Subject: Welding robot arm for our small-shop cells

We build welding cells and sell them from a catalogue to small fabrication shops. We now want our own six-axis arc welding robot arm, complete with wire feeding and torch. We expect to sell 300 a year. Each arm should cost us no more than 9,000 dollars to make, bought drives included.

It must carry 6 kg at the tool flange, centred 67 mm in front of it, and reach 1,624 mm from the base axis to the wrist centre. We need 180°/s on the three arm axes and 430°/s on the wrist axes. The base should turn at least 150° each way and the torch 170° each way. Repeatability should be ±0.1 mm.

Our customers weld inside crowded jigs, among spatter and grinding dust, so nothing near the torch may catch on clamps. A sideways push of 100 N at the torch's tip must not leave the torch bent. If the control fails, the base must still stop before its cables are torn. The cells are built to ISO 10218.

The arm bolts to our floor plate: four M16 threads on a 260 mm square, and two 12 mm pins, 280 by 196 mm apart about its centre. The foot may be 350 mm wide. Our hoist limits the arm to 200 kg. Our cabinet supplies 230 V servo drives and 24 V. The welding source gives 350 A at 60 % duty. Wire is 1.2 mm, on 300 mm spools that ride on the robot. Cables plug in at the foot, and no plug may fit a wrong socket. Switched off for ten months, the arm must still know its position.

We are a machine shop with two fitters, hand tools and a bench press. Tooling must pay for itself within a year's production.

**Design reasoning**

**What the arm has to hold**

1. **Worst pose.** The arm is stretched out level with 6 kg on the flange. The payload then hangs 745 + 709 + 167 = 1,621 mm from axis 2. With estimated masses for the lower arm, elbow with feeder, forearm and wrist, axis 2 holds (18 × 0.37 + 23 × 0.75 + 10 × 1.2 + 5 × 1.45 + 6 × 1.62) × 9.81 = about 520 N m.

2. **Reach.** Axis 2 stands 170 mm ahead of axis 1. The lower arm is 745 mm long. The wrist centre lies 680 mm along the forearm and 200 mm above axis 3. This gives 170 + 745 + √(680² + 200²) = 1,624 mm.

**Where the wire and the torch cable run**

3. **The torch cable goes through the arm.** Hung beside the forearm, it would catch on clamps and swing round the wrist as the torch turns. So axes 4 and 6 are hollow. The Ø22 cable passes a Ø29 liner in the tool flange, and its Ø30 hose passes a 35 mm way in axis 4.

4. **The feeder rides behind the elbow.** On the turret it would push wire through at least 745 + 709 + 152 = 1.6 m of cable. At the elbow the run is about 0.95 m, and the feeder partly balances the forearm. The 200 mm offset lets the cable leave the feeder straight along axis 4, over the elbow joint, whose disc has a radius of 82 mm. The price is travel: further back, the feeder would meet the lower arm.

5. **The spool stays on the turret.** It turns with the arm but doesn't load axes 2 and 3. Its post is 12 mm steel plate, because it must bear a full spool in a hard stop.

**A wrist with a hole through it**

6. **The wrist sits in a fork.** The legs stand about 124 mm apart at the wrist, and the cable lies between them in a slack bow. One leg carries the bend reducer, the other the drive for axis 6.

7. **Motors 5 and 6 lie in the forearm's hump.** Behind axis 4 they would need concentric shafts through its 55 mm bore, which the cable sleeve already fills. Instead, only their leads pass, between the sleeve's two walls. A loose coil of 2.5 turns takes up the roll.

8. **Axis 6 uses a belt, bevel gears and an 81-tooth ring gear.** The ring gear leaves the middle free. It is split, and three springs of 38 N at 26.8 mm radius take up its play to 3 N m. The bevels' play remains: 0.02 / 9.6 × 17/81 × 84 = 0.04 mm at the contact tip.

**Torque and speed, axis by axis**

| Axis | Motor and ratio | Motor speed, rpm | Static load, N m | Rated / peak, N m |
|---|---|---|---|---|
| 1 | 2 kW, 105 | 3,150 of 4,500 | none | 490 / 1,225 |
| 2 | 2 kW, 121 | 3,630 of 4,500 | about 520 | 600 / 1,500 |
| 3 | 750 W, 126 | 4,305 of 5,000 | 131 from forearm, wrist and payload | 240 / 610 |
| 4 | 400 W, 81 | 5,820 of 6,000 | 9.8 from payload | 28 / 84 |
| 5 | 200 W, 68 | 4,870 of 6,000 | 9.8 from payload | 24 / 56 |
| 6 | 100 W, 21.4 | 2,250 of 6,000 | depends on offset | 5 / 10 |

These speeds give 180, 180, 205, 430, 430 and 630°/s. On axis 6, 5 N m holds 6 kg up to 85 mm off the axis.

9. **No balancer.** A spring or gas strut would relieve axis 2, but its reducer holds the load without one. Leaving it out saves cost and mass.

10. **Bought reducers carry the joints.** Axes 1 to 3 have cycloidal units and axes 4 and 5 strain wave units, all with their own output bearings. Friction carries the torque at the screws: on axis 3, nine M8 at 16 kN hold 9 × 16,000 × 0.15 × 0.036 = 778 N m, against 610 at peak. The diamond dowels set the angle.

**Stopping and staying found**

11. **Every joint motor has a spring-applied brake.** On axis 2 it gives 15 × 121 = 1,815 N m, against a load of about 520. On axis 6 it slips at about 8 N m, below the 10 that the bevels bear.

12. **Axis 1 has a sacrificial stop.** A lug under the turret meets a buffered Ø22 pin of soft S355, 2.7° past either working limit. The arm's own swing at full speed (estimated at 365 J) should bend the pin about 28° and leave it in the lug's way. But in a runaway the motor may keep pushing at three times its rated 6.4 N m, with up to 3 × 6.4 × 105 / 0.129 = 15,600 N at the lug. The pin yields at about 22³ / 6 × 355 / 42 = 15,000 N, so it will bend further and let the lug pass. It is changed after any such stop.

13. **A battery keeps the encoders counting.** A 9 Ah cell at 1 mA lasts 9,000 hours. It is to sit with its board on a small cover in the connector plate; the cell and its holder aren't in the model yet.

**Making 300 a year**

- **Sand castings for the links.** Die-casting tools would not pay back on 300, and wooden patterns should. The cores form the cable rooms. Most faces have about 1.5° of draft, and most machined ones 3 mm of stock.
- **Iron below, aluminium above.** The base is grey iron and the turret ductile iron. Lower arm, elbow housing, forearm, wrist body, elbow cover and both forearm covers are A356. Iron links, 2.6 times as heavy, would use up axis 2's margin.
- **Gears:** 42CrMo4, hobbed, with induction-hardened teeth. The small bevels are bought as lapped pairs.
- **Turned pieces:** C45 for the two pulley shafts at the wrist and the tool flange; 7075 for the two identical bearing cartridges.
- **Plates and feeder case:** laser-cut steel and 5052 aluminium, which need no dies.
- **Plastics:** the turret hood and feeder lid are plain open shells, moulded in ABS with 3 mm walls. The double-walled cable sleeve and the socket boot are sintered from PA12 without tools.
- **Torch:** a phenolic laminate body insulates it from the arm. Its copper conductor has an S355 jacket, since copper softened by brazing would bend.
- **Bought:** motors, reducers, belts, bearings, seals, connectors, wire drive and collision sensor.

**Cables from foot to torch**

- The power connector is size 16 B and the signal connector 10 B, so neither plug fits the other. The welding socket and gas port differ from both.
- A rubber clamp grips the cables below axis 1, so they twist in the 44 mm tube and don't pull at their plugs.
- The leads of motors 3 to 6 pass axes 2 and 3 in a conduit. The welding lead, control lead and gas hose climb outside the lower arm.

**Order of assembly**

1. Press the dowels into loose reducers 1 to 4, with an anvil behind each output, so the force doesn't pass through their bearings.
2. Bolt reducer 1 under the turret, lower it over the cable tube and bolt it from below.
3. Fit motor 1, then reducer 2 and its motor, then the lower arm.
4. Build the elbow on the bench and hang it on the arm. Motor 4 goes in through an 82 × 67 mm rear hatch.
5. Lay the wrist motors' leads into the sleeve through its slit, plugs on, and bolt on the forearm.
6. Slide the wrist into the fork and push in both cartridges. A shim under the far one sets the bevels' play.
7. Fit motors 5 and 6 slid toward the wrist, lay on the belts, tighten and close the covers.
8. Add feeder, spool and torch; grease, then zero each axis with gauge keys and pins.

For service, axes 1 to 3 have grease nipples and drains. The battery is changed with the controller on, which then powers the encoders, and with the stop pressed, so that the arm can't move. So the stop's contactors break only the drivers' motor supply. The drivers have a control input of their own, fed ahead of the contactors; cut with the rest, it would leave the encoders without power during the change, and they would lose their count. The stop also cuts the brakes' 24 V, so that they close whatever the drivers do. Whether the cabinet is wired like this must be checked before it runs an arm.

**Check against the brief**

- **Payload:** to be tested at full speed. Static torque suffices on estimated masses, with about 520 of 600 N m used at axis 2.
- **Reach:** met, 1,624 mm.
- **Speeds:** met on the motors' top speeds, at least 180 and 430°/s, with only 3 % in hand on axis 4. Whether motor 4 still overcomes its reducer's drag there, 0.85 N m at the input, must be read from its torque curve.
- **Turning:** met, ±168° at the base and ±190° at the torch.
- **Repeatability:** to be tested.
- **Snagging:** to be tested in a jig. The torch cable runs inside the arm, but its bow between the fork's legs is open above and below, and the welding bundle beside the lower arm is exposed.
- **Spatter and dust:** to be tested. Gear rooms have lip seals, except the bevel gears' room, which has only its bearings; the 6805 there must be a sealed one.
- **100 N at the tip:** the neck's jacket reaches 168 MPa against 355. The tip holder's M9 stem, bored 5.5 mm, sees 100 × 79 / 34.5 = 229 MPa at its thread's root. Soft brass would bend, so it needs a harder grade or a thicker stem. The neck's root joint, the tip holder and the sensor's trip force are to be tested.
- **Runaway stop:** not met with the present pin; to be tested with a resized one.
- **ISO 10218:** not met as it stands. Axis 1's stop gives way in a runaway. Axes 2 and 3 have threads for stops, but none fitted, so a runaway could drive the feeder into the lower arm. The rest is to be assessed.
- **Floor plate and foot:** met; Ø18 holes on 260 mm, both pin holes, 314 mm wide. The connector box makes the base 392 mm deep, without its plate and plugs; whether the floor plate has room for that must be asked.
- **Mass:** 177 kg by budget, to be weighed.
- **Supply and spool:** met, with 230 V motors, 24 V brakes and a hub for 300 mm spools.
- **Wire feeding:** not met until a hose leads the wire from spool to feeder.
- **Welding current:** 350 × √0.6 = 271 A steady. The 95 mm² lead should bear about 300; heating is to be tested.
- **Plugs:** met at the foot, where all four connections differ. Not met inside the arm: motors 1 and 2 have the same plugs, and so have 5 and 6; motor 4's power and encoder plugs are drawn equally large. These need coded ones.
- **Ten months off:** met by calculation with a fresh cell, 9,000 hours against about 7,300. Nights and weekends off count too, so after 1,700 hours off the cell must be changed before such a break, or a larger one fitted.
- **Cost:** not costed; quotes must be summed against 9,000 dollars before release. Sand castings, no balancer, one motor type for axes 1 and 2, and tool-free plates serve it.
- **Tooling and shop:** not shown. Patterns, core boxes and the two ABS moulds must be priced against a year's 300. The assembly is planned for hand tools, press and hoist, but has to be tried; hardening, brazing and TIG welding may have to be bought in.

Weak spots that remain: axis 2 has only about 80 N m of static margin, on links not yet weighed, motor 4 runs close to its top speed, and the controller must correct axis 6 whenever axis 5 moves.

**Still to be done**

The model that follows has none of this yet, and all four points hold up its release.

1. Size axis 1's stop pin anew, counting the motor's push and the energy of its rotor and gears. A runaway may also reach the motor's top speed, where the arm's swing alone holds 365 × (4,500 / 3,150)² = 745 J. The drum leaves little room for a thicker pin, so it may need a stronger steel; either loads the lug and the base harder.
2. Fit buffered stops to axes 2 and 3, both ways, on stronger seats than the M8 threads: at axis 2's only one, 117 mm out, the motor alone could push with 3 × 6.4 × 121 / 0.117 = about 20,000 N. They may cost some travel.
3. Lay out the hose that leads the wire from spool to feeder. The spool stands on the turret and the feeder swings with axes 2 and 3, so the hose's length, bends and fastenings must suit their whole travel without catching in the jig.
4. Choose coded plugs for the motors, a sealed 6805 and a stronger tip holder, and add the battery's cell and holder.

design.py (build123d, millimetres) builds the pieces and their assembly, and ends with product, the parts list, where each made piece names the folder of its shop programs. Part 1 of 5:

FILE: design.py
"""Six-axis hollow-wrist arc welding robot: 6 kg, 1,624 mm reach, with wire feeder and through-arm torch."""

import math
from bisect import bisect
from functools import cache
from itertools import accumulate

from build123d import *


# ---------------------------------------------------------------- axes and pose
SHOULDER_X, SHOULDER_Z = 170, 440  # axis 2, ahead of axis 1 and above the floor
ARM_LENGTH, ELBOW_OFFSET, FOREARM_LENGTH, FLANGE_X = 745, 200, 680, 100
YAW, LEAN, RISE, BEND = -27, 37.5, 3.5, 73  # turret from +x, lower arm back from upright, forearm above level, wrist down

BASE = Location()
TURRET = Rot(0, 0, YAW)  # in every link, x points ahead and -y to the lower arm's side
LOWER = TURRET * Pos(SHOULDER_X, 0, SHOULDER_Z) * Rot(0, -90 - LEAN, 0)  # origin on axis 2, x toward axis 3
ELBOW = LOWER * Pos(ARM_LENGTH, 0, 0) * Rot(0, 90 + LEAN - RISE, 0)  # origin on axis 3
FORE = ELBOW * Pos(FOREARM_LENGTH, 0, ELBOW_OFFSET)  # origin at the wrist centre, x along axis 4
HAND = FORE * Rot(0, BEND, 0)  # origin at the wrist centre, x along axis 6

AHEAD, BACK, FAR, NEAR, UP, DOWN = (1, 0, 0), (-1, 0, 0), (0, 1, 0), (0, -1, 0), (0, 0, 1), (0, 0, -1)
DRAFT, STOCK = 1.5, 3  # castings: degrees from the parting, and metal left on faces that are machined
LEAD_IN, PLAY, WIDE_PLAY = 0.6, 0.04, 0.1  # chamfer at the mouth of a seat; what a pilot is smaller than its bore, to 100 across and beyond
JIG_POINT = 0.3  # the cone of a blind hole that is drilled in a jig, as a share of its size
BEARING_FIT, ALLOY_GRIP = 0.006, 0.0005  # interference of a bearing's inner ring (k5); and of its outer ring in aluminium, a share of its size (N7, tight until 45 K warmer)
PITCH = {3: 0.5, 4: 0.7, 5: 0.8, 6: 1, 8: 1.25, 10: 1.5, 12: 1.75, 16: 2}
CLEARANCE = {3: 3.4, 4: 4.5, 5: 5.5, 6: 6.6, 8: 9, 10: 11, 12: 13.5, 16: 18}
CAP_HEAD = {3: (5.5, 2.5), 4: (7, 3), 5: (8.5, 4), 6: (10, 5), 8: (13, 6), 10: (16, 8), 12: (18, 10), 16: (24, 14)}  # ISO 4762: head, key


# ---------------------------------------------------------------- places
def at(point, way, turn=0):
    """A place whose z points along way, turned about it."""
    return Plane(point, x_dir=FAR if way in (AHEAD, BACK) else AHEAD, z_dir=way).location * Rot(0, 0, turn)


def circle_of(place, pcd, count, start=0):
    return [place * Rot(0, 0, start + 360 * k / count) * Pos(pcd / 2, 0, 0) for k in range(count)]


def spots(place, points):
    return [place * Pos(*p) for p in points]


def lifted(places, height):
    return [p * Pos(0, 0, height) for p in places]


def pilot(d):
    return d - (PLAY if d <= 100 else WIDE_PLAY)


def alloy_seat(d):
    return round(d * (1 - ALLOY_GRIP), 3)


def corners(x, y):
    return [(-x, -y), (x, -y), (x, y), (-x, y)]


FLIP = Rot(180, 0, 0)
SIDE = at((0, 0, 0), NEAR)  # a link's side view: its x and z, seen from the near side


# ---------------------------------------------------------------- outlines and bodies
def rounds(points):
    """The corner circles (x, y, r) of a polygon (x, y, corner radius) that runs anticlockwise; r is negative in a hollow corner."""
    circles = []
    for before, (x, y, r), after in zip([points[-1], *points], points, [*points[1:], points[0]]):
        p = Vector(x, y)
        u, v = (Vector(*before[:2]) - p).normalized(), (Vector(*after[:2]) - p).normalized()
        centre = p + (u + v) * (r / abs(u.cross(v).Z))
        circles.append((centre.X, centre.Y, r if v.cross(u).Z > 0 else -r))
    return circles


def oblong(x0, x1, y0, y1, r):
    return rounds([(x0, y0, r), (x1, y0, r), (x1, y1, r), (x0, y1, r)])


def outline(circles, inset=0.0, z=0.0):
    """Arcs of the circles (x, y, r), joined by their tangents."""
    circles = [(x, y, r - inset) for x, y, r in circles]
    normals = [math.atan2(b[1] - a[1], b[0] - a[0]) - math.acos((a[2] - b[2]) / math.dist(a[:2], b[:2])) for a, b in zip(circles, circles[1:] + circles[:1])]
    on = lambda c, t: Vector(c[0] + c[2] * math.cos(t), c[1] + c[2] * math.sin(t), z)
    edges = []
    for k, c in enumerate(circles):
        start, end = normals[k - 1], normals[k]
        sweep = (end - start) % math.tau - math.tau * (c[2] < 0)
        edges += [Edge.make_three_point_arc(on(c, start), on(c, start + sweep / 2), on(c, end)), Edge.make_line(on(c, end), on(circles[(k + 1) % len(circles)], end))]
    return Wire(edges)


def layers(place, circles, *levels):
    """A body through one outline at several levels (z, inset)."""
    return Solid.make_loft([outline(circles, inset, z) for z, inset in levels], ruled=True).moved(place)


def drafted(place, circles, low, high, size_at=0):
    """A body that narrows both ways from the parting, z = 0; the outline holds at height size_at."""
    slope = math.tan(math.radians(DRAFT))
    return layers(place, circles, *[(z, (abs(z) - size_at) * slope) for z in sorted({low, high, min(max(0, low), high)})])


def spun(place, profile):
    """A body of revolution about z from (r, z) points."""
    return Solid.revolve(Face(Wire.make_polygon([(r, 0, z) for r, z in profile])), 360, Axis.Z).moved(place)


def rod(place, d, z0, z1):
    return Solid.make_cylinder(d / 2, z1 - z0).moved(place * Pos(0, 0, z0))


def boss(place, d, height):
    """A cast boss that stands on the parting; d holds at its top."""
    return spun(place, [(0, 0), (d / 2 + height * math.tan(math.radians(DRAFT)), 0), (d / 2, height), (0, height)])


def block(x0, x1, y0, y1, z0, z1):
    return Solid.make_box(x1 - x0, y1 - y0, z1 - z0).moved(Pos(x0, y0, z0))


def section(x, y0, y1, z0, z1, n, slope):
    """The outline across X at x, widest at z = 0. n: 2 an ellipse, 6 nearly square, as (above, below). Both halves lean in by slope."""
    y, half, edges = (y0 + y1) / 2, (y1 - y0) / 2, []
    for high, power in zip((z1, z0), n):
        lean = min(slope * abs(high), 0.6 * half)
        turns = [k * math.pi / 400 for k in range(401)]
        rise = [abs(math.sin(t)) ** (2 / power) if 0 < k < 400 else 0 for k, t in enumerate(turns)]
        fine = [Vector(x, y + (half - lean * r) * math.copysign(abs(math.cos(t)) ** (2 / power), math.cos(t)), high * r) for t, r in zip(turns, rise)]
        run = [0, *accumulate((b - a).length for a, b in zip(fine, fine[1:]))]
        marks = [(bisect(run, s := run[-1] * k / 12) - 1, s) for k in range(1, 12)]
        points = [fine[0], *(fine[i] + (fine[i + 1] - fine[i]) * ((s - run[i]) / (run[i + 1] - run[i])) for i, s in marks), fine[-1]]
        ways = [Vector(0, -lean, way * high).normalized() * (run[-1] / 12) for way in (1, -1)]
        edges.append(Edge.make_spline(points, ways, parameters=list(range(13)), scale=False))
    return Wire(edges)


def flowing(place, rows):
    """A smooth cast body along X through evenly spaced rows (x, y0, y1, z0, z1, n above, n below), parted at z = 0."""
    return Solid.make_loft([section(*r[:5], r[5:], math.tan(math.radians(2 * DRAFT))) for r in rows]).moved(place)


def blended(a, b, radius):
    """Two bodies as one, with a fillet where they meet."""
    body = (a + b).solid()
    return body.fillet(radius, [e for e in body.edges() if all(part.shell().distance_to(e @ 0.5) < 1e-3 for part in (a, b))])


def rim(part, axis, value):
    """The outer edges of the flat faces that lie at value along an axis (0, 1 or 2)."""
    level = [f for f in part.faces() if all(abs(tuple(v)[axis] - value) < 1e-3 for v in (f.bounding_box().min, f.bounding_box().max))]
    return [e for f in level for e in f.outer_wire().edges()]


# ---------------------------------------------------------------- machined features
FEATURES = []  # the feature tree of what has been built: each helper below cuts the active piece and notes its sizes here


def feature(kind, note, places, tool, **sizes):
    places = places if isinstance(places, list) else [places]
    FEATURES.append(dict(kind=kind, note=note, places=places, **sizes))
    add([tool.moved(p) for p in places], mode=Mode.SUBTRACT)


def flat(note, place, x0, x1, y0, y1, above=STOCK + 1, corner=0):
    """A flat at z = 0 of the place: open all along x, or a pocket with round corners."""
    tool = layers(BASE, oblong(x0, x1, y0, y1, corner), (0, 0), (above, 0)) if corner else block(x0, x1, y0, y1, 0, above)
    feature("flat", note, place, tool, box=(x0, x1, y0, y1), above=above, corner=corner)


def keyseat(note, place, x0, x1, width, depth):
    """A slot with round ends, sunk below z = 0, between the centres x0 and x1."""
    r, tool = width / 2, layers(BASE, slot((x0 + x1) / 2, 0, (x1 - x0) / 2, 0, width), (0, 0), (depth + 0.5, 0))
    feature("flat", note, place * Pos(0, 0, -depth), tool, box=(x0 - r, x1 + r, -r, r), above=depth + 0.5, corner=r)


def back_face(note, place, d, depth, width):
    """A face on the far side of a wall, depth below z = 0, cut through the wall's hole."""
    feature("back_face", note, place, rod(BASE, d, -depth - width, -depth), d=d, depth=depth, width=width)


def ring_groove(note, d, z0, z1):
    """A groove round a turned body."""
    FEATURES.append(dict(kind="groove", note=note, d=d, z0=z0, z1=z1))
    add(tube(d, d + 8, z0, z1), mode=Mode.SUBTRACT)


def seat(note, places, d, depth, above=0.5, cored=0, fit=False):
    """A round recess with a flat floor. One that fits has a lead-in, and is H7 unless fit names another class."""
    mouth = [(d / 2, -LEAD_IN), (d / 2 + LEAD_IN, 0)] if fit else [(d / 2, above)]
    feature("seat", note, places, spun(BASE, [(0, -depth), (d / 2, -depth), *mouth, (0, mouth[-1][1])]), d=d, depth=depth, above=0 if fit else above, cored=cored, fit=fit)


def drill(note, places, d, depth, above=0.0, blind=False, reamed=False):
    point = d * (0.182 if blind is True else blind)
    feature("drill", note, places, spun(BASE, [(0, -depth - point), (d / 2, -depth), (d / 2, above), (0, above)]), d=d, depth=depth, above=above, blind=blind, reamed=reamed)


def tap(note, places, d, depth, through=False, pitch=None, above=0.0):
    """A tapped hole; a blind one is drilled three pitches deeper."""
    pitch = pitch or PITCH[d]
    core, drilled = (d - pitch) / 2, depth + 3 * pitch
    end = [(0, -depth)] if through else [(0, -drilled - 0.364 * core), (core, -drilled), (core, -depth)]
    feature("tap", note, places, spun(BASE, [*end, (d / 2, -depth), (d / 2, above), (0, above)]), d=d, depth=depth, through=through, pitch=pitch, above=above)


def stepped(steps, way, edge):
    """The (r, z) line of diameters (d, z0, z1) or cones (d0, z0, z1, d1), with its standing corners chamfered; way: 1 outside, -1 in a bore."""
    ends = [(s[0] / 2, s[-1] / 2 if len(s) > 3 else s[0] / 2, s[1], s[2]) for s in steps]
    line = []
    for k, (r0, r1, z0, z1) in enumerate(ends):
        drop0 = way * (r0 - ends[k - 1][1]) if k else 9
        drop1 = way * (r1 - ends[k + 1][0]) if k + 1 < len(ends) else 9
        c0, c1 = (edge * (drop > edge + 0.2 and r0 == r1) for drop in (drop0, drop1))
        line += [(r0 - way * c0, z0), (r0, z0 + c0), (r1, z1 - c1), (r1 - way * c1, z1)]
    return [p for k, p in enumerate(line) if k == 0 or p != line[k - 1]]


def turned(outside, bore=(), edge=0.5, drilled=False, bell=False):
    """Adds a turned body along z, from its outer diameters and those of its through bore, which is bored unless it is only drilled. bell: the bore's first cone is an arc, tangent to what follows."""
    outer = stepped(outside, 1, edge)
    inner = stepped(bore, -1, edge * (not drilled)) if bore else [(0, outer[0][1]), (0, outer[-1][1])]
    FEATURES.append(dict(kind="turned", outer=outer, inner=inner if bore else [], drilled=drilled, bell=bell))
    with BuildSketch(Plane.XZ) as profile:
        with BuildLine():
            Polyline(inner[0], *outer, *inner[:0:-1])
            if bell:
                TangentArc(inner[1], inner[0], tangent=(0, -1))
            else:
                Line(inner[1], inner[0])
        make_face()
    revolve(profile.sketch, Axis.Z)


def folded(blank, thickness, bends=(), radius=0):
    """Adds a sheet piece from its flat blank; each bend folds all beyond x = its start up by 90 degrees."""
    k = 0.38 if radius <= thickness else 0.43 if radius <= 3 * thickness else 0.5
    allowance = math.pi / 2 * (radius + k * thickness)
    FEATURES.append(dict(kind="sheet", blank=blank, thickness=thickness, lines=[x + allowance / 2 for x in bends], radius=radius, k=k))
    plate, place, start = Solid.extrude(blank, (0, 0, thickness)), BASE, -2000
    for x in bends:
        leg = plate & block(start, x, -2000, 2000, -1, thickness + 1)
        edge = leg.faces().filter_by(Axis.X).sort_by(Axis.X)[-1]
        add([leg.moved(place), Solid.revolve(edge, 90, Axis((x, 0, radius + thickness), NEAR)).moved(place)])
        place, start = place * Pos(x, 0, radius + thickness) * Rot(0, -90, 0) * Pos(-x - allowance, 0, -radius - thickness), x + allowance
    add((plate & block(start, 2000, -2000, 2000, -1, thickness + 1)).moved(place))


def pierced(circles, *holes):
    """A flat blank: an outline with holes, each (points, d) or an outline of its own."""
    inner = [w for h in holes for w in ([Wire.make_circle(h[1] / 2).moved(Pos(*p)) for p in h[0]] if isinstance(h, tuple) else [outline(h)])]
    return Face(outline(circles), inner)


def slot(x, y, dx, dy, d):
    return [(x - dx, y - dy, d / 2), (x + dx, y + dy, d / 2)]


def flank(module, teeth, backlash, addendum=1.0):
    """One flank of an involute tooth of 20 degrees, from root to tip, as (radius, angle from the tooth's middle)."""
    pitch, pressure = module * teeth / 2, math.radians(20)
    base, root, tip = pitch * math.cos(pressure), pitch - 1.25 * module, pitch + addendum * module
    involute = lambda r: math.tan(a := math.acos(min(base / r, 1))) - a
    half = (math.pi * module / 2 - backlash) / (2 * pitch) + involute(pitch)
    low = max(base, root + 0.35 * module)
    curve = [(r, half - involute(r)) for r in (low + (tip - low) * k for k in (0, 0.5, 1))]
    return [(root, curve[0][1] + 0.22 * module / root), *curve]


def gear_teeth(module, teeth, z0, z1, backlash):
    """Cuts spur teeth into the active blank; one tooth lies on +x."""
    FEATURES.append(dict(kind="teeth", module=module, teeth=teeth, z0=z0, z1=z1, backlash=backlash))
    side, step = flank(module, teeth, backlash, 1.1), math.tau / teeth
    on = lambda r, a: Vector(r * math.cos(a), r * math.sin(a), z0)
    edges = []
    for k in range(teeth):
        rising, falling = [on(r, k * step - a) for r, a in side], [on(r, k * step + a) for r, a in side[::-1]]
        edges += [Edge.make_line(*rising[:2]), Edge.make_three_point_arc(*rising[1:]), Edge.make_line(rising[-1], falling[0]), Edge.make_three_point_arc(*falling[:-1]),
                  Edge.make_line(*falling[-2:]), Edge.make_line(falling[-1], on(side[0][0], (k + 1) * step - side[0][1]))]
    waste = Face(Wire.make_circle(side[-1][0] + module).moved(Pos(0, 0, z0)), [Wire(edges)])
    add(Solid.extrude(waste, (0, 0, z1 - z0)), mode=Mode.SUBTRACT)


# ---------------------------------------------------------------- bought drives: catalogue sizes
class Sizes(dict):
    __getattr__ = dict.__getitem__


# AC servo motors. stator, brake and encoder are lengths behind the flange face; out is the shaft's length
LARGE_MOTOR = Sizes(frame=130, pilot=110, spigot=5, pcd=145, screw=8, flange=12, stator=110, brake=45, encoder=35, cap=90, rotor=64, shaft=22, out=50, key=6, end=6)
MEDIUM_MOTOR = Sizes(frame=80, pilot=70, spigot=3, pcd=90, screw=5, flange=8, stator=76, brake=32, encoder=26, cap=58, rotor=40, shaft=19, out=35, key=6, end=5)
SMALL_MOTOR = Sizes(frame=60, pilot=50, spigot=3, pcd=70, screw=4, flange=6, stator=52, brake=28, encoder=20, cap=44, rotor=28, shaft=11, out=25, key=4, end=4)
LONG_MOTOR = Sizes(SMALL_MOTOR, stator=71, shaft=14, key=5, end=5)
MINI_MOTOR = Sizes(frame=40, pilot=30, spigot=3, pcd=46, screw=4, flange=5, stator=50, brake=26, encoder=20, cap=34, rotor=17, shaft=8, out=25, key=3, end=3)
BELT_MOTORS, SHAFT_SHOULDER = (LONG_MOTOR, SMALL_MOTOR, MINI_MOTOR), 4  # of axes 4, 5 and 6; their pulleys stand on a shoulder, this far from the face

# Reducers with their output bearings. Lengths run back from the output face: the flange from front to seat, the body to length
SLEW_UNIT = Sizes(flange=222, front=24, seat=46, body=182, length=72, pcd=204, count=12, screw=8, output=160, bore=56, ratio=32.5)
SHOULDER_UNIT = Sizes(flange=190, front=16, seat=38, body=160, length=68, pcd=175, count=16, screw=8, output=140, bore=38, ratio=121)
ELBOW_UNIT = Sizes(flange=144, front=10, seat=28, body=110, length=60, pcd=126, count=16, screw=6, output=96, bore=33, ratio=126)
ROLL_UNIT = Sizes(flange=142, front=13, seat=23, body=108, length=49, pcd=130, count=12, screw=5, output=100, bore=55, ratio=50)
BEND_UNIT = Sizes(flange=84, front=5, seat=13, body=68, length=34, pcd=76, count=8, screw=3, output=60, bore=25, ratio=50)
KEY_RISE, GROOVE_ROOT = {2: 1, 3: 1.4, 4: 1.8, 5: 2.3, 6: 2.8}, 1.7  # DIN 6885: a keyway's floor above the shaft, by the key's width; a pulley groove's root under the pitch line
PILOT = 3  # how deep an output face sits in its link
OUTPUT_DOWEL = Sizes(d=8, length=20, hole=11, play=0.03, land=1.6, narrow=5.5)  # a diamond pin that clocks a link on its reducer's output, and stands half in each; the pilot alone centres the link
# Zeroing: a gauge key drops into a pair of slots across axes 1, 4 and 6, and a gauge pin through a pair of holes across axes 2, 3 and 5.
# They line up with the arm facing the base's front, the lower arm upright, the forearm level and the wrist straight
ZERO = Sizes(slot=4, length=8, pin=6, wrist_pin=4, slew=151, shoulder=(99, 36), elbow=86, roll=75.5, bend=46.5, twist=42)

# HTD 3M belts, 9 wide: teeth of the motor's pulley, of the driven pulley, and of the belt
BELT_PITCH, BELT_WIDTH = 3, 9
ROLL_BELT, BEND_BELT, TWIST_BELT = (48, 78, 110), (24, 32, 200), (24, 72, 264)
PULLEY_HUB, PULLEY_RIM, PULLEY_FACE = 6.5, 1, 10
PULLEY_MIDDLE = PULLEY_HUB + PULLEY_RIM + PULLEY_FACE / 2
PULLEY_LENGTH = PULLEY_HUB + 2 * PULLEY_RIM + PULLEY_FACE
END_WASHERS, END_GAP = {3: (3.2, 12, 1), 4: (4.3, 15, 1.25), 5: (5.3, 20, 1.25)}, 0.5  # wide washers that clamp the pulleys, and how far a shaft ends short of its washer


def pitch_radius(teeth):
    return teeth * BELT_PITCH / math.tau


def belt_span(belt):
    """The distance between the pulleys at which the belt is taut."""
    r1, r2, span = pitch_radius(belt[0]), pitch_radius(belt[1]), belt[2] * BELT_PITCH / 2
    for _ in range(12):
        a = math.asin((r1 - r2) / span)
        span = (belt[2] * BELT_PITCH - r1 * (math.pi + 2 * a) - r2 * (math.pi - 2 * a)) / (2 * math.cos(a))
    return span


WASHERS = {4: (4.3, 9, 0.8), 6: (6.4, 12, 1.6), 8: (8.4, 16, 1.6), 10: (10.5, 20, 2), 16: (17, 30, 3)}  # ISO 7089, 300 HV: bore, outside, thickness
EARTH_PALM, LOCK_WASHER, SPRING_WASHER = 1.7, (6.4, 11, 0.7), (8.1, 14.8, 2)  # a ring terminal's thickness; DIN 6798 A; DIN 127 B, pressed flat

# ---------------------------------------------------------------- base and axis 1
FOOT, FOOT_HEIGHT, FOOT_CHANNEL, ANCHORS = 314, 18, (58, 7), 260
DRUM, DRUM_HEIGHT, IRON_WALL = 308, 160, 11
DECK = (70, 88)  # underside of the base's deck, and the seat of reducer 1
PANEL_BOX = Sizes(width=220, back=235, height=132, window=(188, 92), middle=68)
SLEW_OUTPUT = at((0, 0, DECK[1]), DOWN)
SLEW_HOLES = circle_of(BASE, 124, 9)
SLEW_DOWEL, SLEW_PORT = circle_of(BASE, 124, 1, 180)[0], Sizes(r=74, angle=20, z=79, d=5)  # the grease leaves reducer 1 by a port in its output
SLEW_DRAIN = Rot(0, 0, SLEW_PORT.angle) * at((DRUM / 2 - 0.5, 0, SLEW_PORT.z), AHEAD)
FOOT_PINS = [(140, 98), (-140, -98)]  # for two pins of 12 in the floor plate
# Hard stop of axis 1, inside the drum: a lug under the turret's front meets a buffered pin at the base's back, 2.7 degrees past either limit.
# In a runaway at full speed, load and reach (365 J) the pin's soft shank bends over by 28 degrees, at 25 kN at most, and stays in the lug's way
STOP = Sizes(r=129, floor=100, post=(38, 98), boss=(24, 51), foot=25, sunk=38, shank=22, shoulder=131, pin=16, buffer=22, height=20, lug=(108, 138, 138), half=10)
SLEW_MODULE, SLEW_TEETH = 2, (26, 84)
SLEW_INPUT = Sizes(d=80, top=170, holes=circle_of(BASE, 68, 6))
CENTRE_GEAR_WIDTH = 19
SLEW_MOTOR = at((0, SLEW_MODULE * sum(SLEW_TEETH) / 2, 222), DOWN, 180)
SLEW_PINION_PLACE = Pos(0, SLEW_MOTOR.position.Y, SLEW_INPUT.top - PILOT) * Rot(0, 0, 180)
SLEW_PINION = Sizes(width=21, hub=42, length=46, screw=34)
CABLE_TUBE = Sizes(d=50, bore=44, collar=70, thick=4, top=204.5, guide=28, nose=(46.5, 4.5))  # nose: the seal's lead-in, DIN 3760
TUBE_SEAL, TUBE_MOUTH = (CABLE_TUBE.d, 72, 8), Sizes(d=56, bore=43, flare=53, thick=2, length=9)
PANEL = at((0, PANEL_BOX.back, PANEL_BOX.middle), FAR)
PANEL_HOLES = [*corners(102, 54), (0, -54), (0, 54)]
# bulkhead housings of size 16 B for power and 10 B for signals, so that neither plug fits the other's
POWER_CONNECTOR, SIGNAL_CONNECTOR = Sizes(x=-73, holes=corners(16, 51.5), cutout=(35, 86)), Sizes(x=-23, holes=corners(16, 41.5), cutout=(35, 65))
CONNECTOR_HOLES = [(c.x + u, v) for c in (POWER_CONNECTOR, SIGNAL_CONNECTOR) for u, v in c.holes]
PASSAGE = Sizes(half=70, low=12, high=60, corner=8, clamp=151, thick=8, squeeze=1.5, shoulder=4, rise=92)  # the cables' way under the deck, and the clamp in it
WELDING_LEAD, TORCH_CABLE, TORCH_HOSE = 18, 22, 30  # diameters: 95 mm2; the torch cable, and the hose that guards it as far as the forearm's hump
LANES = [((-59, 39), 10), ((-39, 42), 10), ((-3, 25), 6), ((14, 36), 6), ((-57, 24), 13), ((-6, 45), 11), ((41, 26), WELDING_LEAD), ((60, 42), 7), ((4, 34), 7)]  # each cable's x and z there, and its diameter
PANEL_SOCKET, PANEL_GAS = (32, 28), (72, 24)
BOARD = Sizes(middle=(52, -22), width=76, height=40, thick=1.6, holes=corners(34, 16), standoff=10, pegs=[(-15.9, 0), (15.9, 0)], peg=3.8, plug=(34.5, 5))
BATTERY_COVER = Sizes(width=98, height=52, holes=[(-44, 0), (44, 0)])
PANEL_PLATE, PLATE = 4, 3  # thickness of the connector plate, and of the turret plate
EARTH = at((-45, DRUM / 2 + 6, 98), FAR, 180)  # a bare boss on the front wall of the connector box

# ---------------------------------------------------------------- turret and axis 2
SKIRT, GEAR_ROOF, SPIGOT = (163, 226), (196, 208), 232
TURRET_TOP, BOX_FLOOR, BOX_NEAR, BOX_FAR = 276, 168, -148, 130
BOX_TAIL, BOX_WAIST, BOX_FRONT, TAIL_FRONT = -181, -200, 66, -70  # the tail at the sides and in the middle; the fronts of the near and far boxes
BOX_BEVEL = (-6, 208)  # where the bevel leaves the top, and where it meets the front
RING = Sizes(d=230, near=-8, far=42)
FRONT_LUG = Sizes(x=180, z=(178, 240), half=22)
# rows from the skirt to the shoulder ring: z, then from and to along x and along y, and how full the far and near halves are
PEDESTAL = [(196, -64, 148, -130, 40, 5, 2.2), (230, -60, 177, -116, 40, 5, 2.2), (264, -44, 197, -86, 40, 5, 2.4), (298, -6, 216, -50, 40, 5, 2.8),
            (332, 34, 235, -18, 40, 5, 3.5), (366, 74, 254, -6, 40, 5, 4), (400, 100, 270, -5, 39, 5, 4)]
SHOULDER_OUTPUT = at((SHOULDER_X, RING.near - SHOULDER_UNIT.seat, SHOULDER_Z), NEAR)
SHOULDER_MOTOR = at((SHOULDER_X, RING.far, SHOULDER_Z), NEAR, 180)
SHOULDER_NIPPLE = at((SHOULDER_X, 23, SHOULDER_Z + RING.d / 2 - 2), UP)
SLEW_NIPPLE = at((73, 48, SLEW_MOTOR.position.Z), UP)
PEDESTAL_THREAD = at((193, -15, 325), NEAR)  # for a stop that limits axis 2
TURRET_PLATE = at((0, BOX_NEAR, 0), NEAR)
TURRET_PLATE_HOLES = [(-173, 267), (-106, 267), (-12, 267), (40, 177), (-106, 177), (-173, 200), (57, 198)]
TURRET_ELBOW = (-132, 234)
# The conduit's fitting stands in a pocket of the bevel, and leans away from the pedestal; a nut inside holds it
CONDUIT_PORT = Pos(25, -120, 236) * Rot(0, 58, 0) * Rot(10, 0, 0)
CONDUIT_SEAT = Sizes(pocket=54, length=48, wall=7, hole=33)
CONDUIT_FITTING = Sizes(thread=32, stub=15, across=44, hexagon=7, d=46, length=29, conduit=38, bore=27)
TURRET_DRAINS = [(-125, 20), (-104, 80), (42, -124)]  # they also hold the casting down on the mill
EYE_BOLT = at((-88, -52, TURRET_TOP), UP, -15)
# Two more eyes, on the back of the shoulder ring and beside motor 1, take a three-leg sling round the centre of gravity
RING_EYE = Pos(SHOULDER_X, 20, SHOULDER_Z) * Rot(0, -45, 0) * Pos(0, 0, RING.d / 2 - 2)
PAD_EYE = at((88, 150, SLEW_MOTOR.position.Z), UP, 90)
LEAD_CLIP = at((-86, 42, TURRET_TOP), UP, 90)  # holds the leads of motors 1 and 2 under the hood
# the hood's corners as x, y and radius, and how far its rounded top falls in at each along x and y
HOOD = [(-192, -66, 22, 18, 16), (-117, -66, 8, -8, 16), (-117, -28, 8, -8, 8), (-72, -28, 8, -8, 8), (-72, 111, 10, -8, -8), (-182, 111, 30, 18, -8), (-204, 20, 150, 18, 0)]
HOOD_HEIGHT, HOOD_ROUND, HOOD_WALL, HOOD_HOLES, HOOD_EAR = 52, 24, 3, [(-176, -73), (-126, -73), (-160, 118.5), (-90, 118.5)], 3
HATCH = (-168, -96, -14, 92)  # the opening under the hood
SPOOL_FACE, SPOOL_PLATE, POST_PLATE = at((0, BOX_FAR, 0), NEAR), 8, 12  # the post bears a full spool in a hard stop of axis 1
SPOOL_POST = rounds([(-158, 196, 8), (-72, 196, 8), (-72, 466, 30), (-150, 538, 12), (-248, 442, 12), (-158, 360, 60)])
SPOOL_ARM = rounds([(-185, 385, 12), (-92, 484, 12), (-310, 686, 24), (-403, 586, 24)])
SPOOL_FOOT_HOLES = [(-144, 222), (-92, 222), (-144, 254), (-92, 254)]
SPOOL_LAP_HOLES, SPOOL_AXIS = [(-209, 442), (-161, 483), (-143, 440)], (-323, 620)

# ---------------------------------------------------------------- lower arm and axis 3
ARM_SIDE = [(0, 0, 86), (460, -2145, -2100), (ARM_LENGTH, 0, 58), (460, 2145, -2100)]  # two hubs, and the waist between them
ARM_FAR = [(95, -47), (220, -68), (320, -88), (420, -97), (540, -90), (620, -73), (680, -51)]  # the bow, as x and y
ARM_NEAR = [(15, -103), (110, -135), (220, -153), (380, -168), (460, -171), (540, -166), (620, -148), (705, -110)]
ARM_EDGE, ARM_WALL, ARM_ROOM = 9, 8, (82, 694)
ARM_FACET = [(45, -108, 78), (120, -137, 45), (200, -141, 60)]  # three points of the flat that takes off each near edge, over the shoulder
ARM_MOUTHS = [(36, 106, 33, -84), (566, 690, 26, -96)]  # cable mouths: from and to along x, half width, floor
ARM_DRAINS = [(96, -20), (96, 20), (590, -14), (590, 14)]  # they also hold the casting down on the mill
ARM_SHOULDER = at((0, SHOULDER_OUTPUT.position.Y, 0), NEAR)
ELBOW_OUTPUT = at((0, -50, 0), NEAR)  # in the elbow's frame
ARM_ELBOW = Pos(ARM_LENGTH, 0, 0) * ELBOW_OUTPUT
SHOULDER_HOLES = [p for a in (-22, 0, 22) for p in circle_of(BASE, 114, 3, 108 + a)] + circle_of(BASE, 72, 3, 108)
ELBOW_HOLES = [p for a in (-27, 0, 27) for p in circle_of(BASE, 72, 3, 80 + a)]
SHOULDER_DOWEL, ELBOW_DOWEL = circle_of(BASE, 114, 1, 168)[0], circle_of(BASE, 72, 1, 140)[0]
SHOULDER_GRIP, ELBOW_GRIP = 35, 43  # metal under the hub screws' washers; at the shoulder their seats lie below the floor of the cable mouth
SADDLE = Sizes(span=66, bore=34, width=14, thick=2)
ARM_SADDLE, SPARE_SADDLE, SPARE_SWING = at((510, -165.5, 0), NEAR, 90), at((146, -143, 0), NEAR, 90), 62
ARM_NIPPLE = at((ARM_LENGTH + 14, -107, -6), NEAR)
SHOULDER_DRAIN = at((12, -102, 0), NEAR)  # on the output side of reducer 2, behind the conduit

# ---------------------------------------------------------------- elbow housing and axis 4
DISC = Sizes(d=164, near=-36, far=44, bosses=(12, 48, 135), boss_circle=172)
NECK_SLANT = 40.5
# rows along the slant: from and to across it and along y, and how full the near and far halves are
NECK = [(0, -80, 60, -38, 33, 5, 5), (60, -81, 36, -40, 35, 4.5, 4.5), (120, -82, 30, -48, 43, 4, 4), (180, -82, 40, -58, 55, 3.6, 3.6), (240, -82, 50, -64, 63, 3.2, 3.2), (300, -81, 60, -64, 64, 2.8, 2.8)]
CASE = rounds([(66, 60, 10), (170, 60, 20), (246, 150, 50), (246, 284, 54), (66, 284, 50)])
CASE_HALF, CASE_EDGE, CASE_WALL = 66, 22, 7
CASE_PAD = Sizes(side=124, corner=30, y=79)  # on the far side, for the rating plate and the mill's jaws
BARREL = Sizes(d=156, back=200, bulkhead=238, front=284, hole=(275, 208))
SHELF = Sizes(back=-45, top=86, half=34, front=51, holes=[(-28, -20), (-28, 20), (42, -20), (42, 20)])
RIBS, RIB_TOP, RIB_HALF = (136, 208), 298, 50
ELBOW_COVER = Sizes(place=at((156, -80, ELBOW_OFFSET - 1), NEAR), side=168, corner=54, top=108, height=20, wall=5, grip=7, window=142)
ELBOW_COVER_HOLES = [(-26, -77), (60, -67), (77, 0), (60, 67), (-26, 77), (-77, 0)]
COVER_FITTING, CONDUIT_ELBOW = (-28, -30), Sizes(d=50, height=25.5, length=86)
COVER_ELBOW = Pos(*COVER_FITTING, ELBOW_COVER.height) * Rot(0, 0, 221)
SIGNAL_PLUG, TORCH_WAY = at((65.5, -22, 236), BACK), at((66, 0, ELBOW_OFFSET), BACK)
ELBOW_MOTOR = at((0, 26, 0), NEAR, NECK_SLANT - 90)
ELBOW_DRAIN = ELBOW_MOTOR * Pos(-48, 0, 0) * FLIP
ELBOW_GLAND = at((142, 64, 55), FAR, 125)  # the way out for the leads of motor 3
ROLL_OUTPUT = at((BARREL.front + 1 + PILOT, 0, ELBOW_OFFSET), AHEAD)
ROLL_HOLES = circle_of(BASE, 76, 6, 30)
ROLL_DOWEL = circle_of(BASE, 70, 1)[0]
ROLL_INPUT = Sizes(d=71, end=56, holes=circle_of(BASE, 63, 6))
ROLL_PULLEY_LENGTH = 18
ROLL_PULLEY = ROLL_OUTPUT * Pos(0, 0, PILOT - ROLL_INPUT.end - ROLL_PULLEY_LENGTH)
ROLL_BELT_X = ROLL_PULLEY.position.X + PULLEY_FACE / 2
ROLL_MOTOR = at((ROLL_BELT_X - PULLEY_MIDDLE - 7, 0, ELBOW_OFFSET - belt_span(ROLL_BELT)), AHEAD)
# Motor 4 comes out backward through a hatch, with its pulley on; its sockets face the far side, just inside
MOTOR_HATCH = Sizes(place=at((65, 9, 132.5), BACK), width=104, height=77, opening=(82, 67), depth=43, holes=corners(46, 27.5))
MOTOR_PLATE = 4
ROLL_PAD = Sizes(y=44, slots=[(-22, 38), (-48, 38)])  # the bracket's seat, and its screws from the motor's face and axis
SLEEVE = Sizes(d=53.6, bore=51, collar=66, thick=2, length=76, guide=38, way=35, tail=190, nose=18, web=1.5, slit=(4, 38))
COIL = Sizes(r=28, start=102, pitch=28, turns=2.5, lane=6)  # the leads of motors 5 and 6 round the sleeve's tail

# ---------------------------------------------------------------- forearm and axes 5 and 6
FOREARM_SIDE = [(0, 0, 57), (-270, -92, 200), (-362, 85, 22), (-352, 21, 32), (-262, -112, -120), (-62, -58, -26)]
FAR_ARCH = tuple(a + 0.75 * (b - a) for a, b in zip(*FOREARM_SIDE[:2]))  # where the far leg's top leaves the near one's
LEG_SIDE = {-1: FOREARM_SIDE, 1: [(0, 0, 51), FAR_ARCH, *FOREARM_SIDE[1:3], (-358, 30, 26), *FOREARM_SIDE[4:]]}  # the near leg, and the far one, which is slimmer at both ends
ROOT = Sizes(d=152, back=BARREL.front + 1 - FOREARM_LENGTH, front=-370, seat=-372, face=(90, 6), toe=-368, slants=(38, 10))  # the root is cut back at a slant: on the near side, and on the far one
FORK = Sizes(half=80, floor=68, rim=7, gap=54, wrist_gap=62, widens=-128, seat=67, pad=61)
HUMP = Sizes(under=25, front=-205, wall=5)
LEG_LUGS, LUG_WIDTH = [(-187, -167, 80, 101), (-217, -198, -10, 8)], 67  # cast on the near leg, above and below
FOREARM_COVER = Sizes(height=18, wall=4, bevel=10, grip=5, droop=(-272, 6))
FOREARM_COVER_HOLES = {way: [(-306, 101), (-165, 85), *end, (-163, -4), (-305, low), (-377.5, 52)]
                       for way, end, low in ((-1, [(-21, 56), (49, -12), (-54, -28)], 7), (1, [(-21, 51), (44, -11), (-8, -44)], 13))}
WRIST_MOTOR_Y, WRIST_MOTOR_Z, PULLEY_Y = 62, 62, 71
BEND_MOTOR = at((-math.sqrt(belt_span(BEND_BELT) ** 2 - WRIST_MOTOR_Z**2), -WRIST_MOTOR_Y, WRIST_MOTOR_Z), NEAR, 180)
TWIST_MOTOR = at((-math.sqrt(belt_span(TWIST_BELT) ** 2 - WRIST_MOTOR_Z**2), WRIST_MOTOR_Y, WRIST_MOTOR_Z), FAR, 180)
BELT_SLACK, BELT_TAKE_UP = 5.5, 1.5  # how far a wrist motor slides toward the wrist, for its belt to pass the rims, and away from it
PLATE_SLOTS, PLATE_SIZE, PLATE_HOOK = [(x, y) for x in (-42, 38.5) for y in (-10, 10)], (-49, 50, -30, 30), (43, 0)
HAND_HOLES = {-1: (-362, -308, 38, 86), 1: (-258, -214, 38, 84)}  # in each leg, over the plugs of the motor that stands on the other
BEND_OUTPUT = at((0, -FORK.pad, 0), NEAR)
CARTRIDGE = Sizes(flange=60, spigot=32, nose=BEND_UNIT.bore, inner=53, holes=circle_of(BASE, 48, 6, 45))
CARTRIDGES = [at((0, 0, 0), NEAR), at((0, 0, 0), FAR)]
SHIM = 0.3  # under the far cartridge, chosen at assembly to set the bevel gears' play
WRIST_SHAFT = Sizes(shaft=8, key=2, end=3, out=16, seat=(3, 9))  # the pulley's end of a shaft in a cartridge
GENERATOR_HUB, GENERATOR_NUT = 30.2, Sizes(d=9, thick=2, shank=5.5, tie=3.2)  # where the wave generator's hub ends, from the wrist centre; tie: the bend shaft's bore for the nut's screw
BEARING_688, BEARING_6900, BEARING_6805 = (8, 10.6, 16, 5), (10, 13.8, 22, 6), (25, 28.8, 37, 7)  # bore, inner ring, outside, width

WRIST = Sizes(half=60, gap=22, near=96, far=60, block=128, top=45, foot=90)
WRIST_MODULE, BEVEL_TEETH, TWIST_TEETH = 0.8, (16, 24), (17, 81)
SPUR_THINNING, BEVEL_THINNING = 0.04, 0.01  # off each tooth
# The flange gear is split. Three springs turn its loose half until the halves bear on opposite flanks of the pinion: no play up to 3 N m
SPLIT = Sizes(face=62, back=58.2, hub=45, start=49.5, turn=math.degrees(SPUR_THINNING / (WRIST_MODULE * TWIST_TEETH[1] / 2)), pockets=circle_of(BASE, 53.6, 3, 30), width=5.6, spare=1.5)
GEAR_SPRING = Sizes(wire=0.8, d=4, coils=6, free=11.8, fitted=10)
CIRCLIP, INNER_SEAL = Sizes(groove=42.5, d=52, thick=1.75, slot=1.85), (SPLIT.hub, 52, 4)  # DIN 471 45
WRIST_PLUGS = [at((63, 0, -63.5), DOWN), at((63, 0, 63.5), UP), at((0, 44, -29.5), DOWN)]  # grease: in and out of the gear room, and into the bevel gears' room
PINION_AXIS = at((0, WRIST_MODULE * sum(TWIST_TEETH) / 2, 0), AHEAD)
PINION_BEARINGS, PINION_TEETH, DRIVE_BORE = (22, 50), (57, 69), 6
TWIST_AXIS = at((0, 0, 0), AHEAD)
ROLLER_BEARING = Sizes(bore=60, d=90, width=13, rollers=74.2, shoulder=77, x=70)
CUP = Sizes(d=120, spigot=104, end=96, holes=circle_of(BASE, 111, 8, 22.5), grip=2.5, nip=0.1)
FLANGE = Sizes(d=68, bore=40, inner=circle_of(BASE, 50, 6), holes=circle_of(BASE, 56, 6, 30), dowel=circle_of(BASE, 56, 1, 15), sunk=5)
GEAR_X, FLANGE_SEAL = 58, (FLANGE.d, 80, 7)
FLANGE_SLEEVE = Sizes(start=44, mouth=38.4, throat=76, bore=29, collar=46, thick=4.8)
SPACER_SCREW = at((39, WRIST.half - 2, 0), FAR)
LEG_PLUG = at((SPACER_SCREW.position.X, FORK.floor, 0), FAR)  # in the far leg, over that screw when the wrist is straight

# ---------------------------------------------------------------- torch, along axis 6 from the wrist centre
MOUNT = Sizes(d=86, bore=70, floor=108, end=145, screws=121)
SENSOR = Sizes(d=80, end=153, holes=circle_of(BASE, 66, 4, 45), dowel=circle_of(BASE, 66, 1)[0], pilot=46)
TORCH_BODY_END, TORCH_END, TORCH_GRIP = 230, 267, 20
NECK_TUBE = Sizes(d=11, wall=2, sleeve=16, start=232, corner=377, radius=80, angle=33, leg=75)
NECK_JACKET = Sizes(d=14, wall=1.4, start=246)
NECK_SOCKET = Sizes(d=28, pitch=1.5, start=178, end=244, collar=(32, 4), way=9, ring=(9, 2), gland=1.55)
NECK_COLLAR = Sizes(d=26, start=205, end=252, pin=3, index=Pos(10, 0, NECK_SOCKET.end))
# The torch cable's plug is pushed into the neck socket, and clamped by a set screw on its flat; lengths run from the socket's back
TORCH_PLUG = Sizes(d=26, length=26, pin=16, seat=15, screw=8.5, flat=1, nose=12, end=22, ring=(9, 1.5), groove=(9.4, 18, 20), bore=6)
PLUG_SCREW = at((0, 0, NECK_SOCKET.start + TORCH_PLUG.screw), AHEAD)
NECK_NUT = Sizes(d=34, start=231, thread=246, end=258, core=26.4, bore=17, flats=38)
NOZZLE = Sizes(d=17, collar=13, length=62, holder=57, tip=22, thread=12, stem=9)
BAND = Sizes(bore=15, start=1.5, hole=5)  # the brass band behind the nozzle, on its insulating bush
NECK_TIP = Pos(0, 0, NECK_TUBE.corner) * Rot(NECK_TUBE.angle, 0, 0) * Pos(0, 0, NECK_TUBE.leg)
NECK_END = TWIST_AXIS * NECK_TIP
LINER_SCREW = at((0.3 - NOZZLE.thread / 2, 0, NOZZLE.collar / 2), BACK)

# ---------------------------------------------------------------- wire feeder, in the elbow's frame
FEEDER = Sizes(back=-328, front=-122, floor=98, top=296, near=-122, wall=-22, far=32, corner=10, skin=1.5, chassis=3, lip=40)
BRACKET = 6  # thickness of the feeder's bracket and of its insulator
BRACKET_OUTLINE = rounds([(-345, -108, 8), (-84, -108, 8), (-43, -62, 8), (-43, -46, 6), (SHELF.front, -46, 6), (SHELF.front, 34, 6), (-345, 34, 8)])
FEEDER_BOLTS = [(-302, -98), (-232, -98), (-140, -98), (-302, -45), (-140, -45)]
BUSH = Sizes(d=10, length=10, flange=18, thick=2)  # insulates a feeder screw from the bracket
CLINCH = {4: (5.4, 7.9, 2), 5: (6.4, 8.7, 2), 6: (8.7, 11, 4)}  # self-clinching nuts: shank, body and its height
FEEDER_POSTS, LOUVRES = [(-312, 161), (-133, 167)], [(-278, -190, 219), (-278, -182, 181), (-278, -178, 141)]
LID_SCREWS = [(x, z) for z in (128, 268) for x in (-282, -168)]
FEED_ROLL, WIRE_DRIVE_HOLES = (-225, ELBOW_OFFSET - 20), [(-280, 160), (-170, 160), (-280, 238), (-170, 238)]
FEEDER_BUTTONS, FEEDER_GAS = [(-108, 275), (-72, 274), (-98, 190)], (-96, 126)
FEEDER_INLET, FEEDER_PLUG, FEEDER_SOCKET = (-108, 198), (-52, 181), (-88, 156)  # in the back: gas, control cable, voltage sense
FEEDER_SIGNAL, FEEDER_SENSE = (-36, 112), (-150, 140)  # grommets: in the front, and in the middle wall
FEEDER_CAP = Sizes(x=-143, y=-34, hole=12, d=17, height=7)  # a black cap in the top
TORCH_SOCKET = Sizes(place=at((-150, 0, ELBOW_OFFSET), AHEAD), d=30, head=32, neck=32, length=54)
SOCKET_BOLT, SOCKET_GAS = at((-107, 0, ELBOW_OFFSET - 16), DOWN), at((-107, -16, ELBOW_OFFSET), NEAR)  # on the socket's square head
LUG = Sizes(palm=4, width=22, offset=19, length=27, bore=13.5)
WELDING_CLIP = at((-54, -57, SHELF.top + BRACKET), UP, 125)  # holds the welding lead, so that axis 3 doesn't work at its lug
GAS_SPOUT = Pos(0, 0, 13) * Rot(45, 0, 0)
BOOT = Sizes(wall=2.5, front=-92, sleeve=(37, -76), outline=rounds([(-31.5, -48, 5), (14.5, -48, 5), (14.5, -25, 3), (19.5, -19.5, 5), (19.5, 19.5, 5), (-19.5, 19.5, 5), (-19.5, -9, 2), (-31.5, -12.5, 4)]))


# ================================================================ castings
# Each has an outer body with its machining stock, and rooms that its cores form; a room runs on into its core prints.
def hollowed(outer, rooms):
    add(body := outer.cut(*rooms))
    FEATURES.append(dict(kind="blank", body=body))


def passage(more=0.0):
    return [(x, y, r + more) for x, y, r in oblong(-PASSAGE.half, PASSAGE.half, PASSAGE.low, PASSAGE.high, PASSAGE.corner)]

@cache
def base_bodies():
    box, half = PANEL_BOX, FOOT / 2
    inside, lean = DRUM / 2 - IRON_WALL, math.tan(math.radians(DRAFT)) * 0.7
    floor = Pos(0, 0, -STOCK)
    with BuildPart() as outer:
        add(drafted(floor, oblong(-half, half, -half, half, 6), 0, FOOT_HEIGHT + STOCK, STOCK))
        add(spun(BASE, [(0, 0), (DRUM / 2 + 1.5, 0), (DRUM / 2 + 1.5 - lean * DRUM_HEIGHT, DRUM_HEIGHT), (0, DRUM_HEIGHT)]))
        housing = drafted(floor, oblong(-box.width / 2, box.width / 2, 60, box.back + 2, 8), 0, box.height + STOCK, box.height)
        add(housing.fillet(4, rim(housing, 2, box.height)))  # connector box
        add(spun(BASE, [(0, DECK[1] + PILOT + STOCK), (92, DECK[1] + PILOT + STOCK), (96, DECK[1] - 4), (inside - 9, DECK[1] - 4), (inside - 1, DECK[1] + 4),
                        (inside + 0.4, DRUM_HEIGHT + 1), (0, DRUM_HEIGHT + 1)]), mode=Mode.SUBTRACT)  # the well for reducer 1
        add(drafted(Pos(0, 0, DECK[0] + 5), oblong(-STOP.post[0], STOP.post[0], STOP.post[1], inside + 5, 6), 0, STOP.floor - DECK[0] - 5, STOP.floor - DECK[0] - 5))  # post for the stop pin
        add(drafted(Rot(0, 0, SLEW_PORT.angle) * Pos(0, 0, DECK[0] + 5), oblong(86, inside + 4, -9, 9, 4), 0, DECK[1] - DECK[0] - 5))  # rib over the grease way
    with BuildPart() as room:
        add(spun(BASE, [(0, -30), (inside - 1, -30), (inside, -STOCK), (inside, DECK[0] - 8), (inside - 8, DECK[0]), (82, DECK[0]), (79, DECK[0] - STOCK), (0, DECK[0] - STOCK)]))
        add(layers(BASE, oblong(-box.window[0] / 2, box.window[0] / 2, DRUM / 2 + 4, box.back - IRON_WALL, 8), (12, 0), (box.height - IRON_WALL, 0)))
        add(rod(EARTH, 22, -6, 2), mode=Mode.SUBTRACT)
        shoulder = PASSAGE.thick / 2 - PASSAGE.clamp  # the cables pull the clamp against it
        add([layers(SIDE, passage(), (-180, 0), (shoulder, 0)), layers(SIDE, passage(-PASSAGE.shoulder), (shoulder - 1, 0), (-100, 0))])
        half, low = STOP.boss
        add(layers(BASE, oblong(-half, half, STOP.r - half, -shoulder - 1, 12), (low, 0), (DECK[0] + 2, -1.5)), mode=Mode.SUBTRACT)  # under the stop pin
        w, h = box.window
        add(layers(PANEL, oblong(-w / 2, w / 2, -h / 2, h / 2, 6), (-IRON_WALL - 5, 0), (STOCK + 8, 0)))
    return outer.part, [room.part]


def make_base():
    under, half = at((0, 0, 0), DOWN), FOOT / 2 + 5
    with BuildPart() as base:
        hollowed(*base_bodies())
        flat("foot", under, -half, half, -PANEL_BOX.back - 12, half)
        flat("channel under the foot", at((0, 0, FOOT_CHANNEL[1]), DOWN, 90), -PANEL_BOX.back - 12, half, -FOOT_CHANNEL[0] / 2, FOOT_CHANNEL[0] / 2, FOOT_CHANNEL[1])
        drill("anchor holes", spots(under, corners(ANCHORS / 2, ANCHORS / 2)), CLEARANCE[16], FOOT_HEIGHT + 1)
        drill("pin holes in the foot", spots(under, [(x, -y) for x, y in FOOT_PINS]), 12, 11, blind=True, reamed=True)
        seat("face for the reducer's screws", at((0, 0, DECK[0]), DOWN), 168, 0, above=STOCK + 1)
        seat("top of the deck", at((0, 0, DECK[1] + PILOT), UP), 190, 0, above=STOCK + 1)
        seat("pilot of reducer 1", at((0, 0, DECK[1] + PILOT), UP), SLEW_UNIT.output, PILOT, fit=True)
        seat("seat of the cable tube", at((0, 0, DECK[1]), UP), CABLE_TUBE.collar, CABLE_TUBE.thick, fit=True)
        seat("cable way", at((0, 0, DECK[1] - CABLE_TUBE.thick), UP), 60, 15)
        drill("holes for reducer 1", [SLEW_OUTPUT * p * FLIP for p in SLEW_HOLES], CLEARANCE[10], DECK[1] - DECK[0])
        drill("dowel hole for reducer 1", SLEW_OUTPUT * SLEW_DOWEL * FLIP, OUTPUT_DOWEL.d, OUTPUT_DOWEL.hole, blind=True, reamed=True)
        drill("hole for the stop pin", Pos(0, STOP.r, STOP.floor), STOP.foot, STOP.sunk + 1, above=1, blind=True, reamed=True)
        keyseat("zero slot of axis 1", Pos(0, 0, DRUM_HEIGHT), ZERO.slew, ZERO.slew + 6, ZERO.slot, ZERO.length)
        drill("grease way", SLEW_DRAIN, 7, DRUM / 2 - SLEW_PORT.r + 1, above=1, blind=JIG_POINT)
        drill("grease port", Rot(0, 0, SLEW_PORT.angle) * Pos(SLEW_PORT.r, 0, DECK[1]), SLEW_PORT.d, DECK[1] - SLEW_PORT.z, blind=JIG_POINT)
        tap("grease drain of axis 1", SLEW_DRAIN, 8, 10, pitch=1, above=1)
        for side, way, reach in (("upper", UP, PANEL_BOX.height - PANEL_BOX.middle + 2), ("lower", DOWN, PANEL_BOX.middle + STOCK)):
            flat(f"{side} half of the connector face", at((0, PANEL_BOX.back + 10, PANEL_BOX.middle), way), -PANEL_BOX.width / 2 - 16, PANEL_BOX.width / 2 + 16, -10, 10, above=reach)
        tap("threads for the connector plate", spots(PANEL, PANEL_HOLES), 5, 10)
        seat("earth face", EARTH, 24, 0, above=3)  # masked in painting
        tap("thread for the earth screw", EARTH, 6, 13)
    return base.part


def cable_box(tail, front=None, inset=0.0, y=0.0):
    """The side outline of the turret's near box at y, or of its far box if that one's front is given."""
    top = TURRET_TOP - 1
    nose = [(front, BOX_FLOOR, 12), (front, top, 12)] if front else [(BOX_FRONT, BOX_FLOOR, 12), (BOX_FRONT, BOX_BEVEL[1], 16), (BOX_BEVEL[0], top, 16)]
    return outline(rounds([(tail, BOX_FLOOR, 26), *nose, (tail, top, 12)]), inset, -y).moved(SIDE)


@cache
def turret_bodies():
    r, wall = DRUM / 2 - 1, IRON_WALL - 1
    seat_z, motor = DECK[1] + SLEW_UNIT.seat, SLEW_MOTOR.position
    hub = at((SHOULDER_X, 0, SHOULDER_Z), NEAR)
    upright = Plane((0, 0, 0), x_dir=UP, z_dir=FAR).location
    pad = LARGE_MOTOR.frame / 2 + 4
    stop_lug = drafted(SIDE, oblong(*STOP.lug, GEAR_ROOF[0] + 4, 4), -STOP.half, STOP.half)
    with BuildPart() as outer:
        skirt = spun(BASE, [(0, seat_z - STOCK), (SPIGOT / 2, seat_z - STOCK), (SPIGOT / 2, SKIRT[0]), (r, SKIRT[0]), (r, SKIRT[1] - 8), (r - 20, SKIRT[1] + 6), (0, SKIRT[1] + 6)])
        add(skirt & drafted(SIDE, oblong(-r - 20, r + 20, 100, SKIRT[1] + 1, 6), -r - 2, r + 2))
        add(flowing(upright, PEDESTAL))
        ring = spun(hub, [(0, -RING.far - STOCK), (RING.d / 2 - 5, -RING.far - STOCK), (RING.d / 2 - 1, -RING.far + 2), (RING.d / 2 + 0.3, 0), (RING.d / 2, -RING.near - 3), (RING.d / 2 - 5, -RING.near + STOCK), (0, -RING.near + STOCK)])
        add(ring)
        add(Solid.make_loft([cable_box(BOX_WAIST, inset=-3), cable_box(BOX_TAIL, inset=0.5, y=BOX_NEAR - STOCK)], ruled=True))
        add(Solid.make_loft([cable_box(BOX_WAIST, TAIL_FRONT, -3), cable_box(BOX_TAIL, TAIL_FRONT, 0.5, BOX_FAR + STOCK)], ruled=True))
        add(drafted(SIDE, oblong(TAIL_FRONT - 10, 10, SKIRT[1] - 20, TURRET_TOP + 1.5, 12), -38, 0))  # between the far box and the pedestal
        add(drafted(SIDE, oblong(-186, TAIL_FRONT - 2, TURRET_TOP - 9, TURRET_TOP + STOCK + 3, 5), -BOX_FAR + 2, 82))  # stock under the hood
        add(drafted(SIDE, oblong(-pad, PAD_EYE.position.X + 21, SKIRT[0] + 27, motor.Z + STOCK + 4, 8), -motor.Y - pad, 0))  # pad for motor 1 and an eye
        add(rod(Pos(0, motor.Y), 56, SKIRT[0] - 6, SKIRT[0] + 4))  # under the pinion's room
        add([drafted(SIDE, oblong(130, FRONT_LUG.x, *FRONT_LUG.z, 5), -FRONT_LUG.half, FRONT_LUG.half), stop_lug])
    with BuildPart() as boxes:
        add(Solid.make_loft([cable_box(BOX_WAIST, inset=wall - 2, y=28), cable_box(BOX_TAIL, inset=wall, y=BOX_NEAR + 12)], ruled=True))
        add(Solid.make_loft([cable_box(BOX_WAIST + 2, TAIL_FRONT, wall - 1, 20), cable_box(BOX_TAIL, TAIL_FRONT, wall, BOX_FAR - 18)], ruled=True))
        add(flowing(upright, [(z, x0 + 22, x1 - 20, y0 + 16, y1 - wall - 1, *n) for z, x0, x1, y0, y1, *n in PEDESTAL[:4]]))
        add(rod(BASE, 2 * r - 2, 100, GEAR_ROOF[1]), mode=Mode.SUBTRACT)
        add(rod(BASE, TUBE_SEAL[1] + 12, GEAR_ROOF[0], GEAR_ROOF[1] + 3), mode=Mode.SUBTRACT)
        add(rod(EYE_BOLT, 30, -21, 0), mode=Mode.SUBTRACT)
        port, half = CONDUIT_SEAT, CONDUIT_SEAT.pocket / 2
        pocket = [(0, 0, half), (0, -half, half + 1)]
        walls = oblong(-half - port.wall, 3 * half, -3 * half, half + port.wall, half + port.wall)
        add(layers(CONDUIT_PORT, walls, (-port.wall, 0), (port.length + port.wall, 0)), mode=Mode.SUBTRACT)  # round the conduit's pocket
        opening = rounds([(BOX_TAIL + 17, GEAR_ROOF[1] + 2, 8), (24, GEAR_ROOF[1] + 2, 3), (-16, TURRET_TOP - 18, 8), (BOX_TAIL + 17, TURRET_TOP - 18, 8)])
        add(layers(SIDE, opening, (-BOX_NEAR - 24, 0), (-BOX_NEAR + 30, 1.4)))
        add([layers(CONDUIT_PORT, pocket, (0, 0), (port.length, 0)), rod(CONDUIT_PORT, port.hole, -port.wall - 1, 1)])
        add(layers(CONDUIT_PORT, pocket, (-port.wall - 24, 9), (-port.wall - 16, 4), (-port.wall, 3)))  # room for the fitting's nut, open toward the plate
        add(drafted(SIDE, oblong(HATCH[0], HATCH[1], TURRET_TOP - 20, TURRET_TOP + 30, 4), -HATCH[3], -HATCH[2]))
    with BuildPart() as groove:
        add(spun(BASE, [(SPIGOT / 2, SKIRT[0] - 20), (r - wall, SKIRT[0] - 18), (r - wall, GEAR_ROOF[0] - 4), (r - wall - 5, GEAR_ROOF[0]), (SPIGOT / 2 + 5, GEAR_ROOF[0]), (SPIGOT / 2, GEAR_ROOF[0] - 4)]))
        add([rod(Pos(0, motor.Y), 88, SKIRT[0] - 8, GEAR_ROOF[1]), stop_lug], mode=Mode.SUBTRACT)
    bore, step = SLEW_UNIT.body / 2, DECK[1] + SLEW_UNIT.length
    gears = spun(BASE, [(0, seat_z - 32), (bore - STOCK, seat_z - 30), (bore - STOCK, step), (bore + 1, step + 1.5), (bore + 1, GEAR_ROOF[0] - 3), (bore - 2, GEAR_ROOF[0] + 0.5),
                        (44, GEAR_ROOF[0] + 0.5), (42, GEAR_ROOF[0] - STOCK), (0, GEAR_ROOF[0] - STOCK)])
    gears += rod(Pos(0, motor.Y), 56, SKIRT[0] + 5, motor.Z - 9)
    shoulder = spun(hub, [(0, -20), (SHOULDER_UNIT.body / 2 - 5, -20), (SHOULDER_UNIT.body / 2 - STOCK, 0), (SHOULDER_UNIT.body / 2 - STOCK, 14), (SHOULDER_UNIT.body / 2 - 4, 44), (0, 44)])
    return outer.part, [boxes.part, groove.part, gears, shoulder]
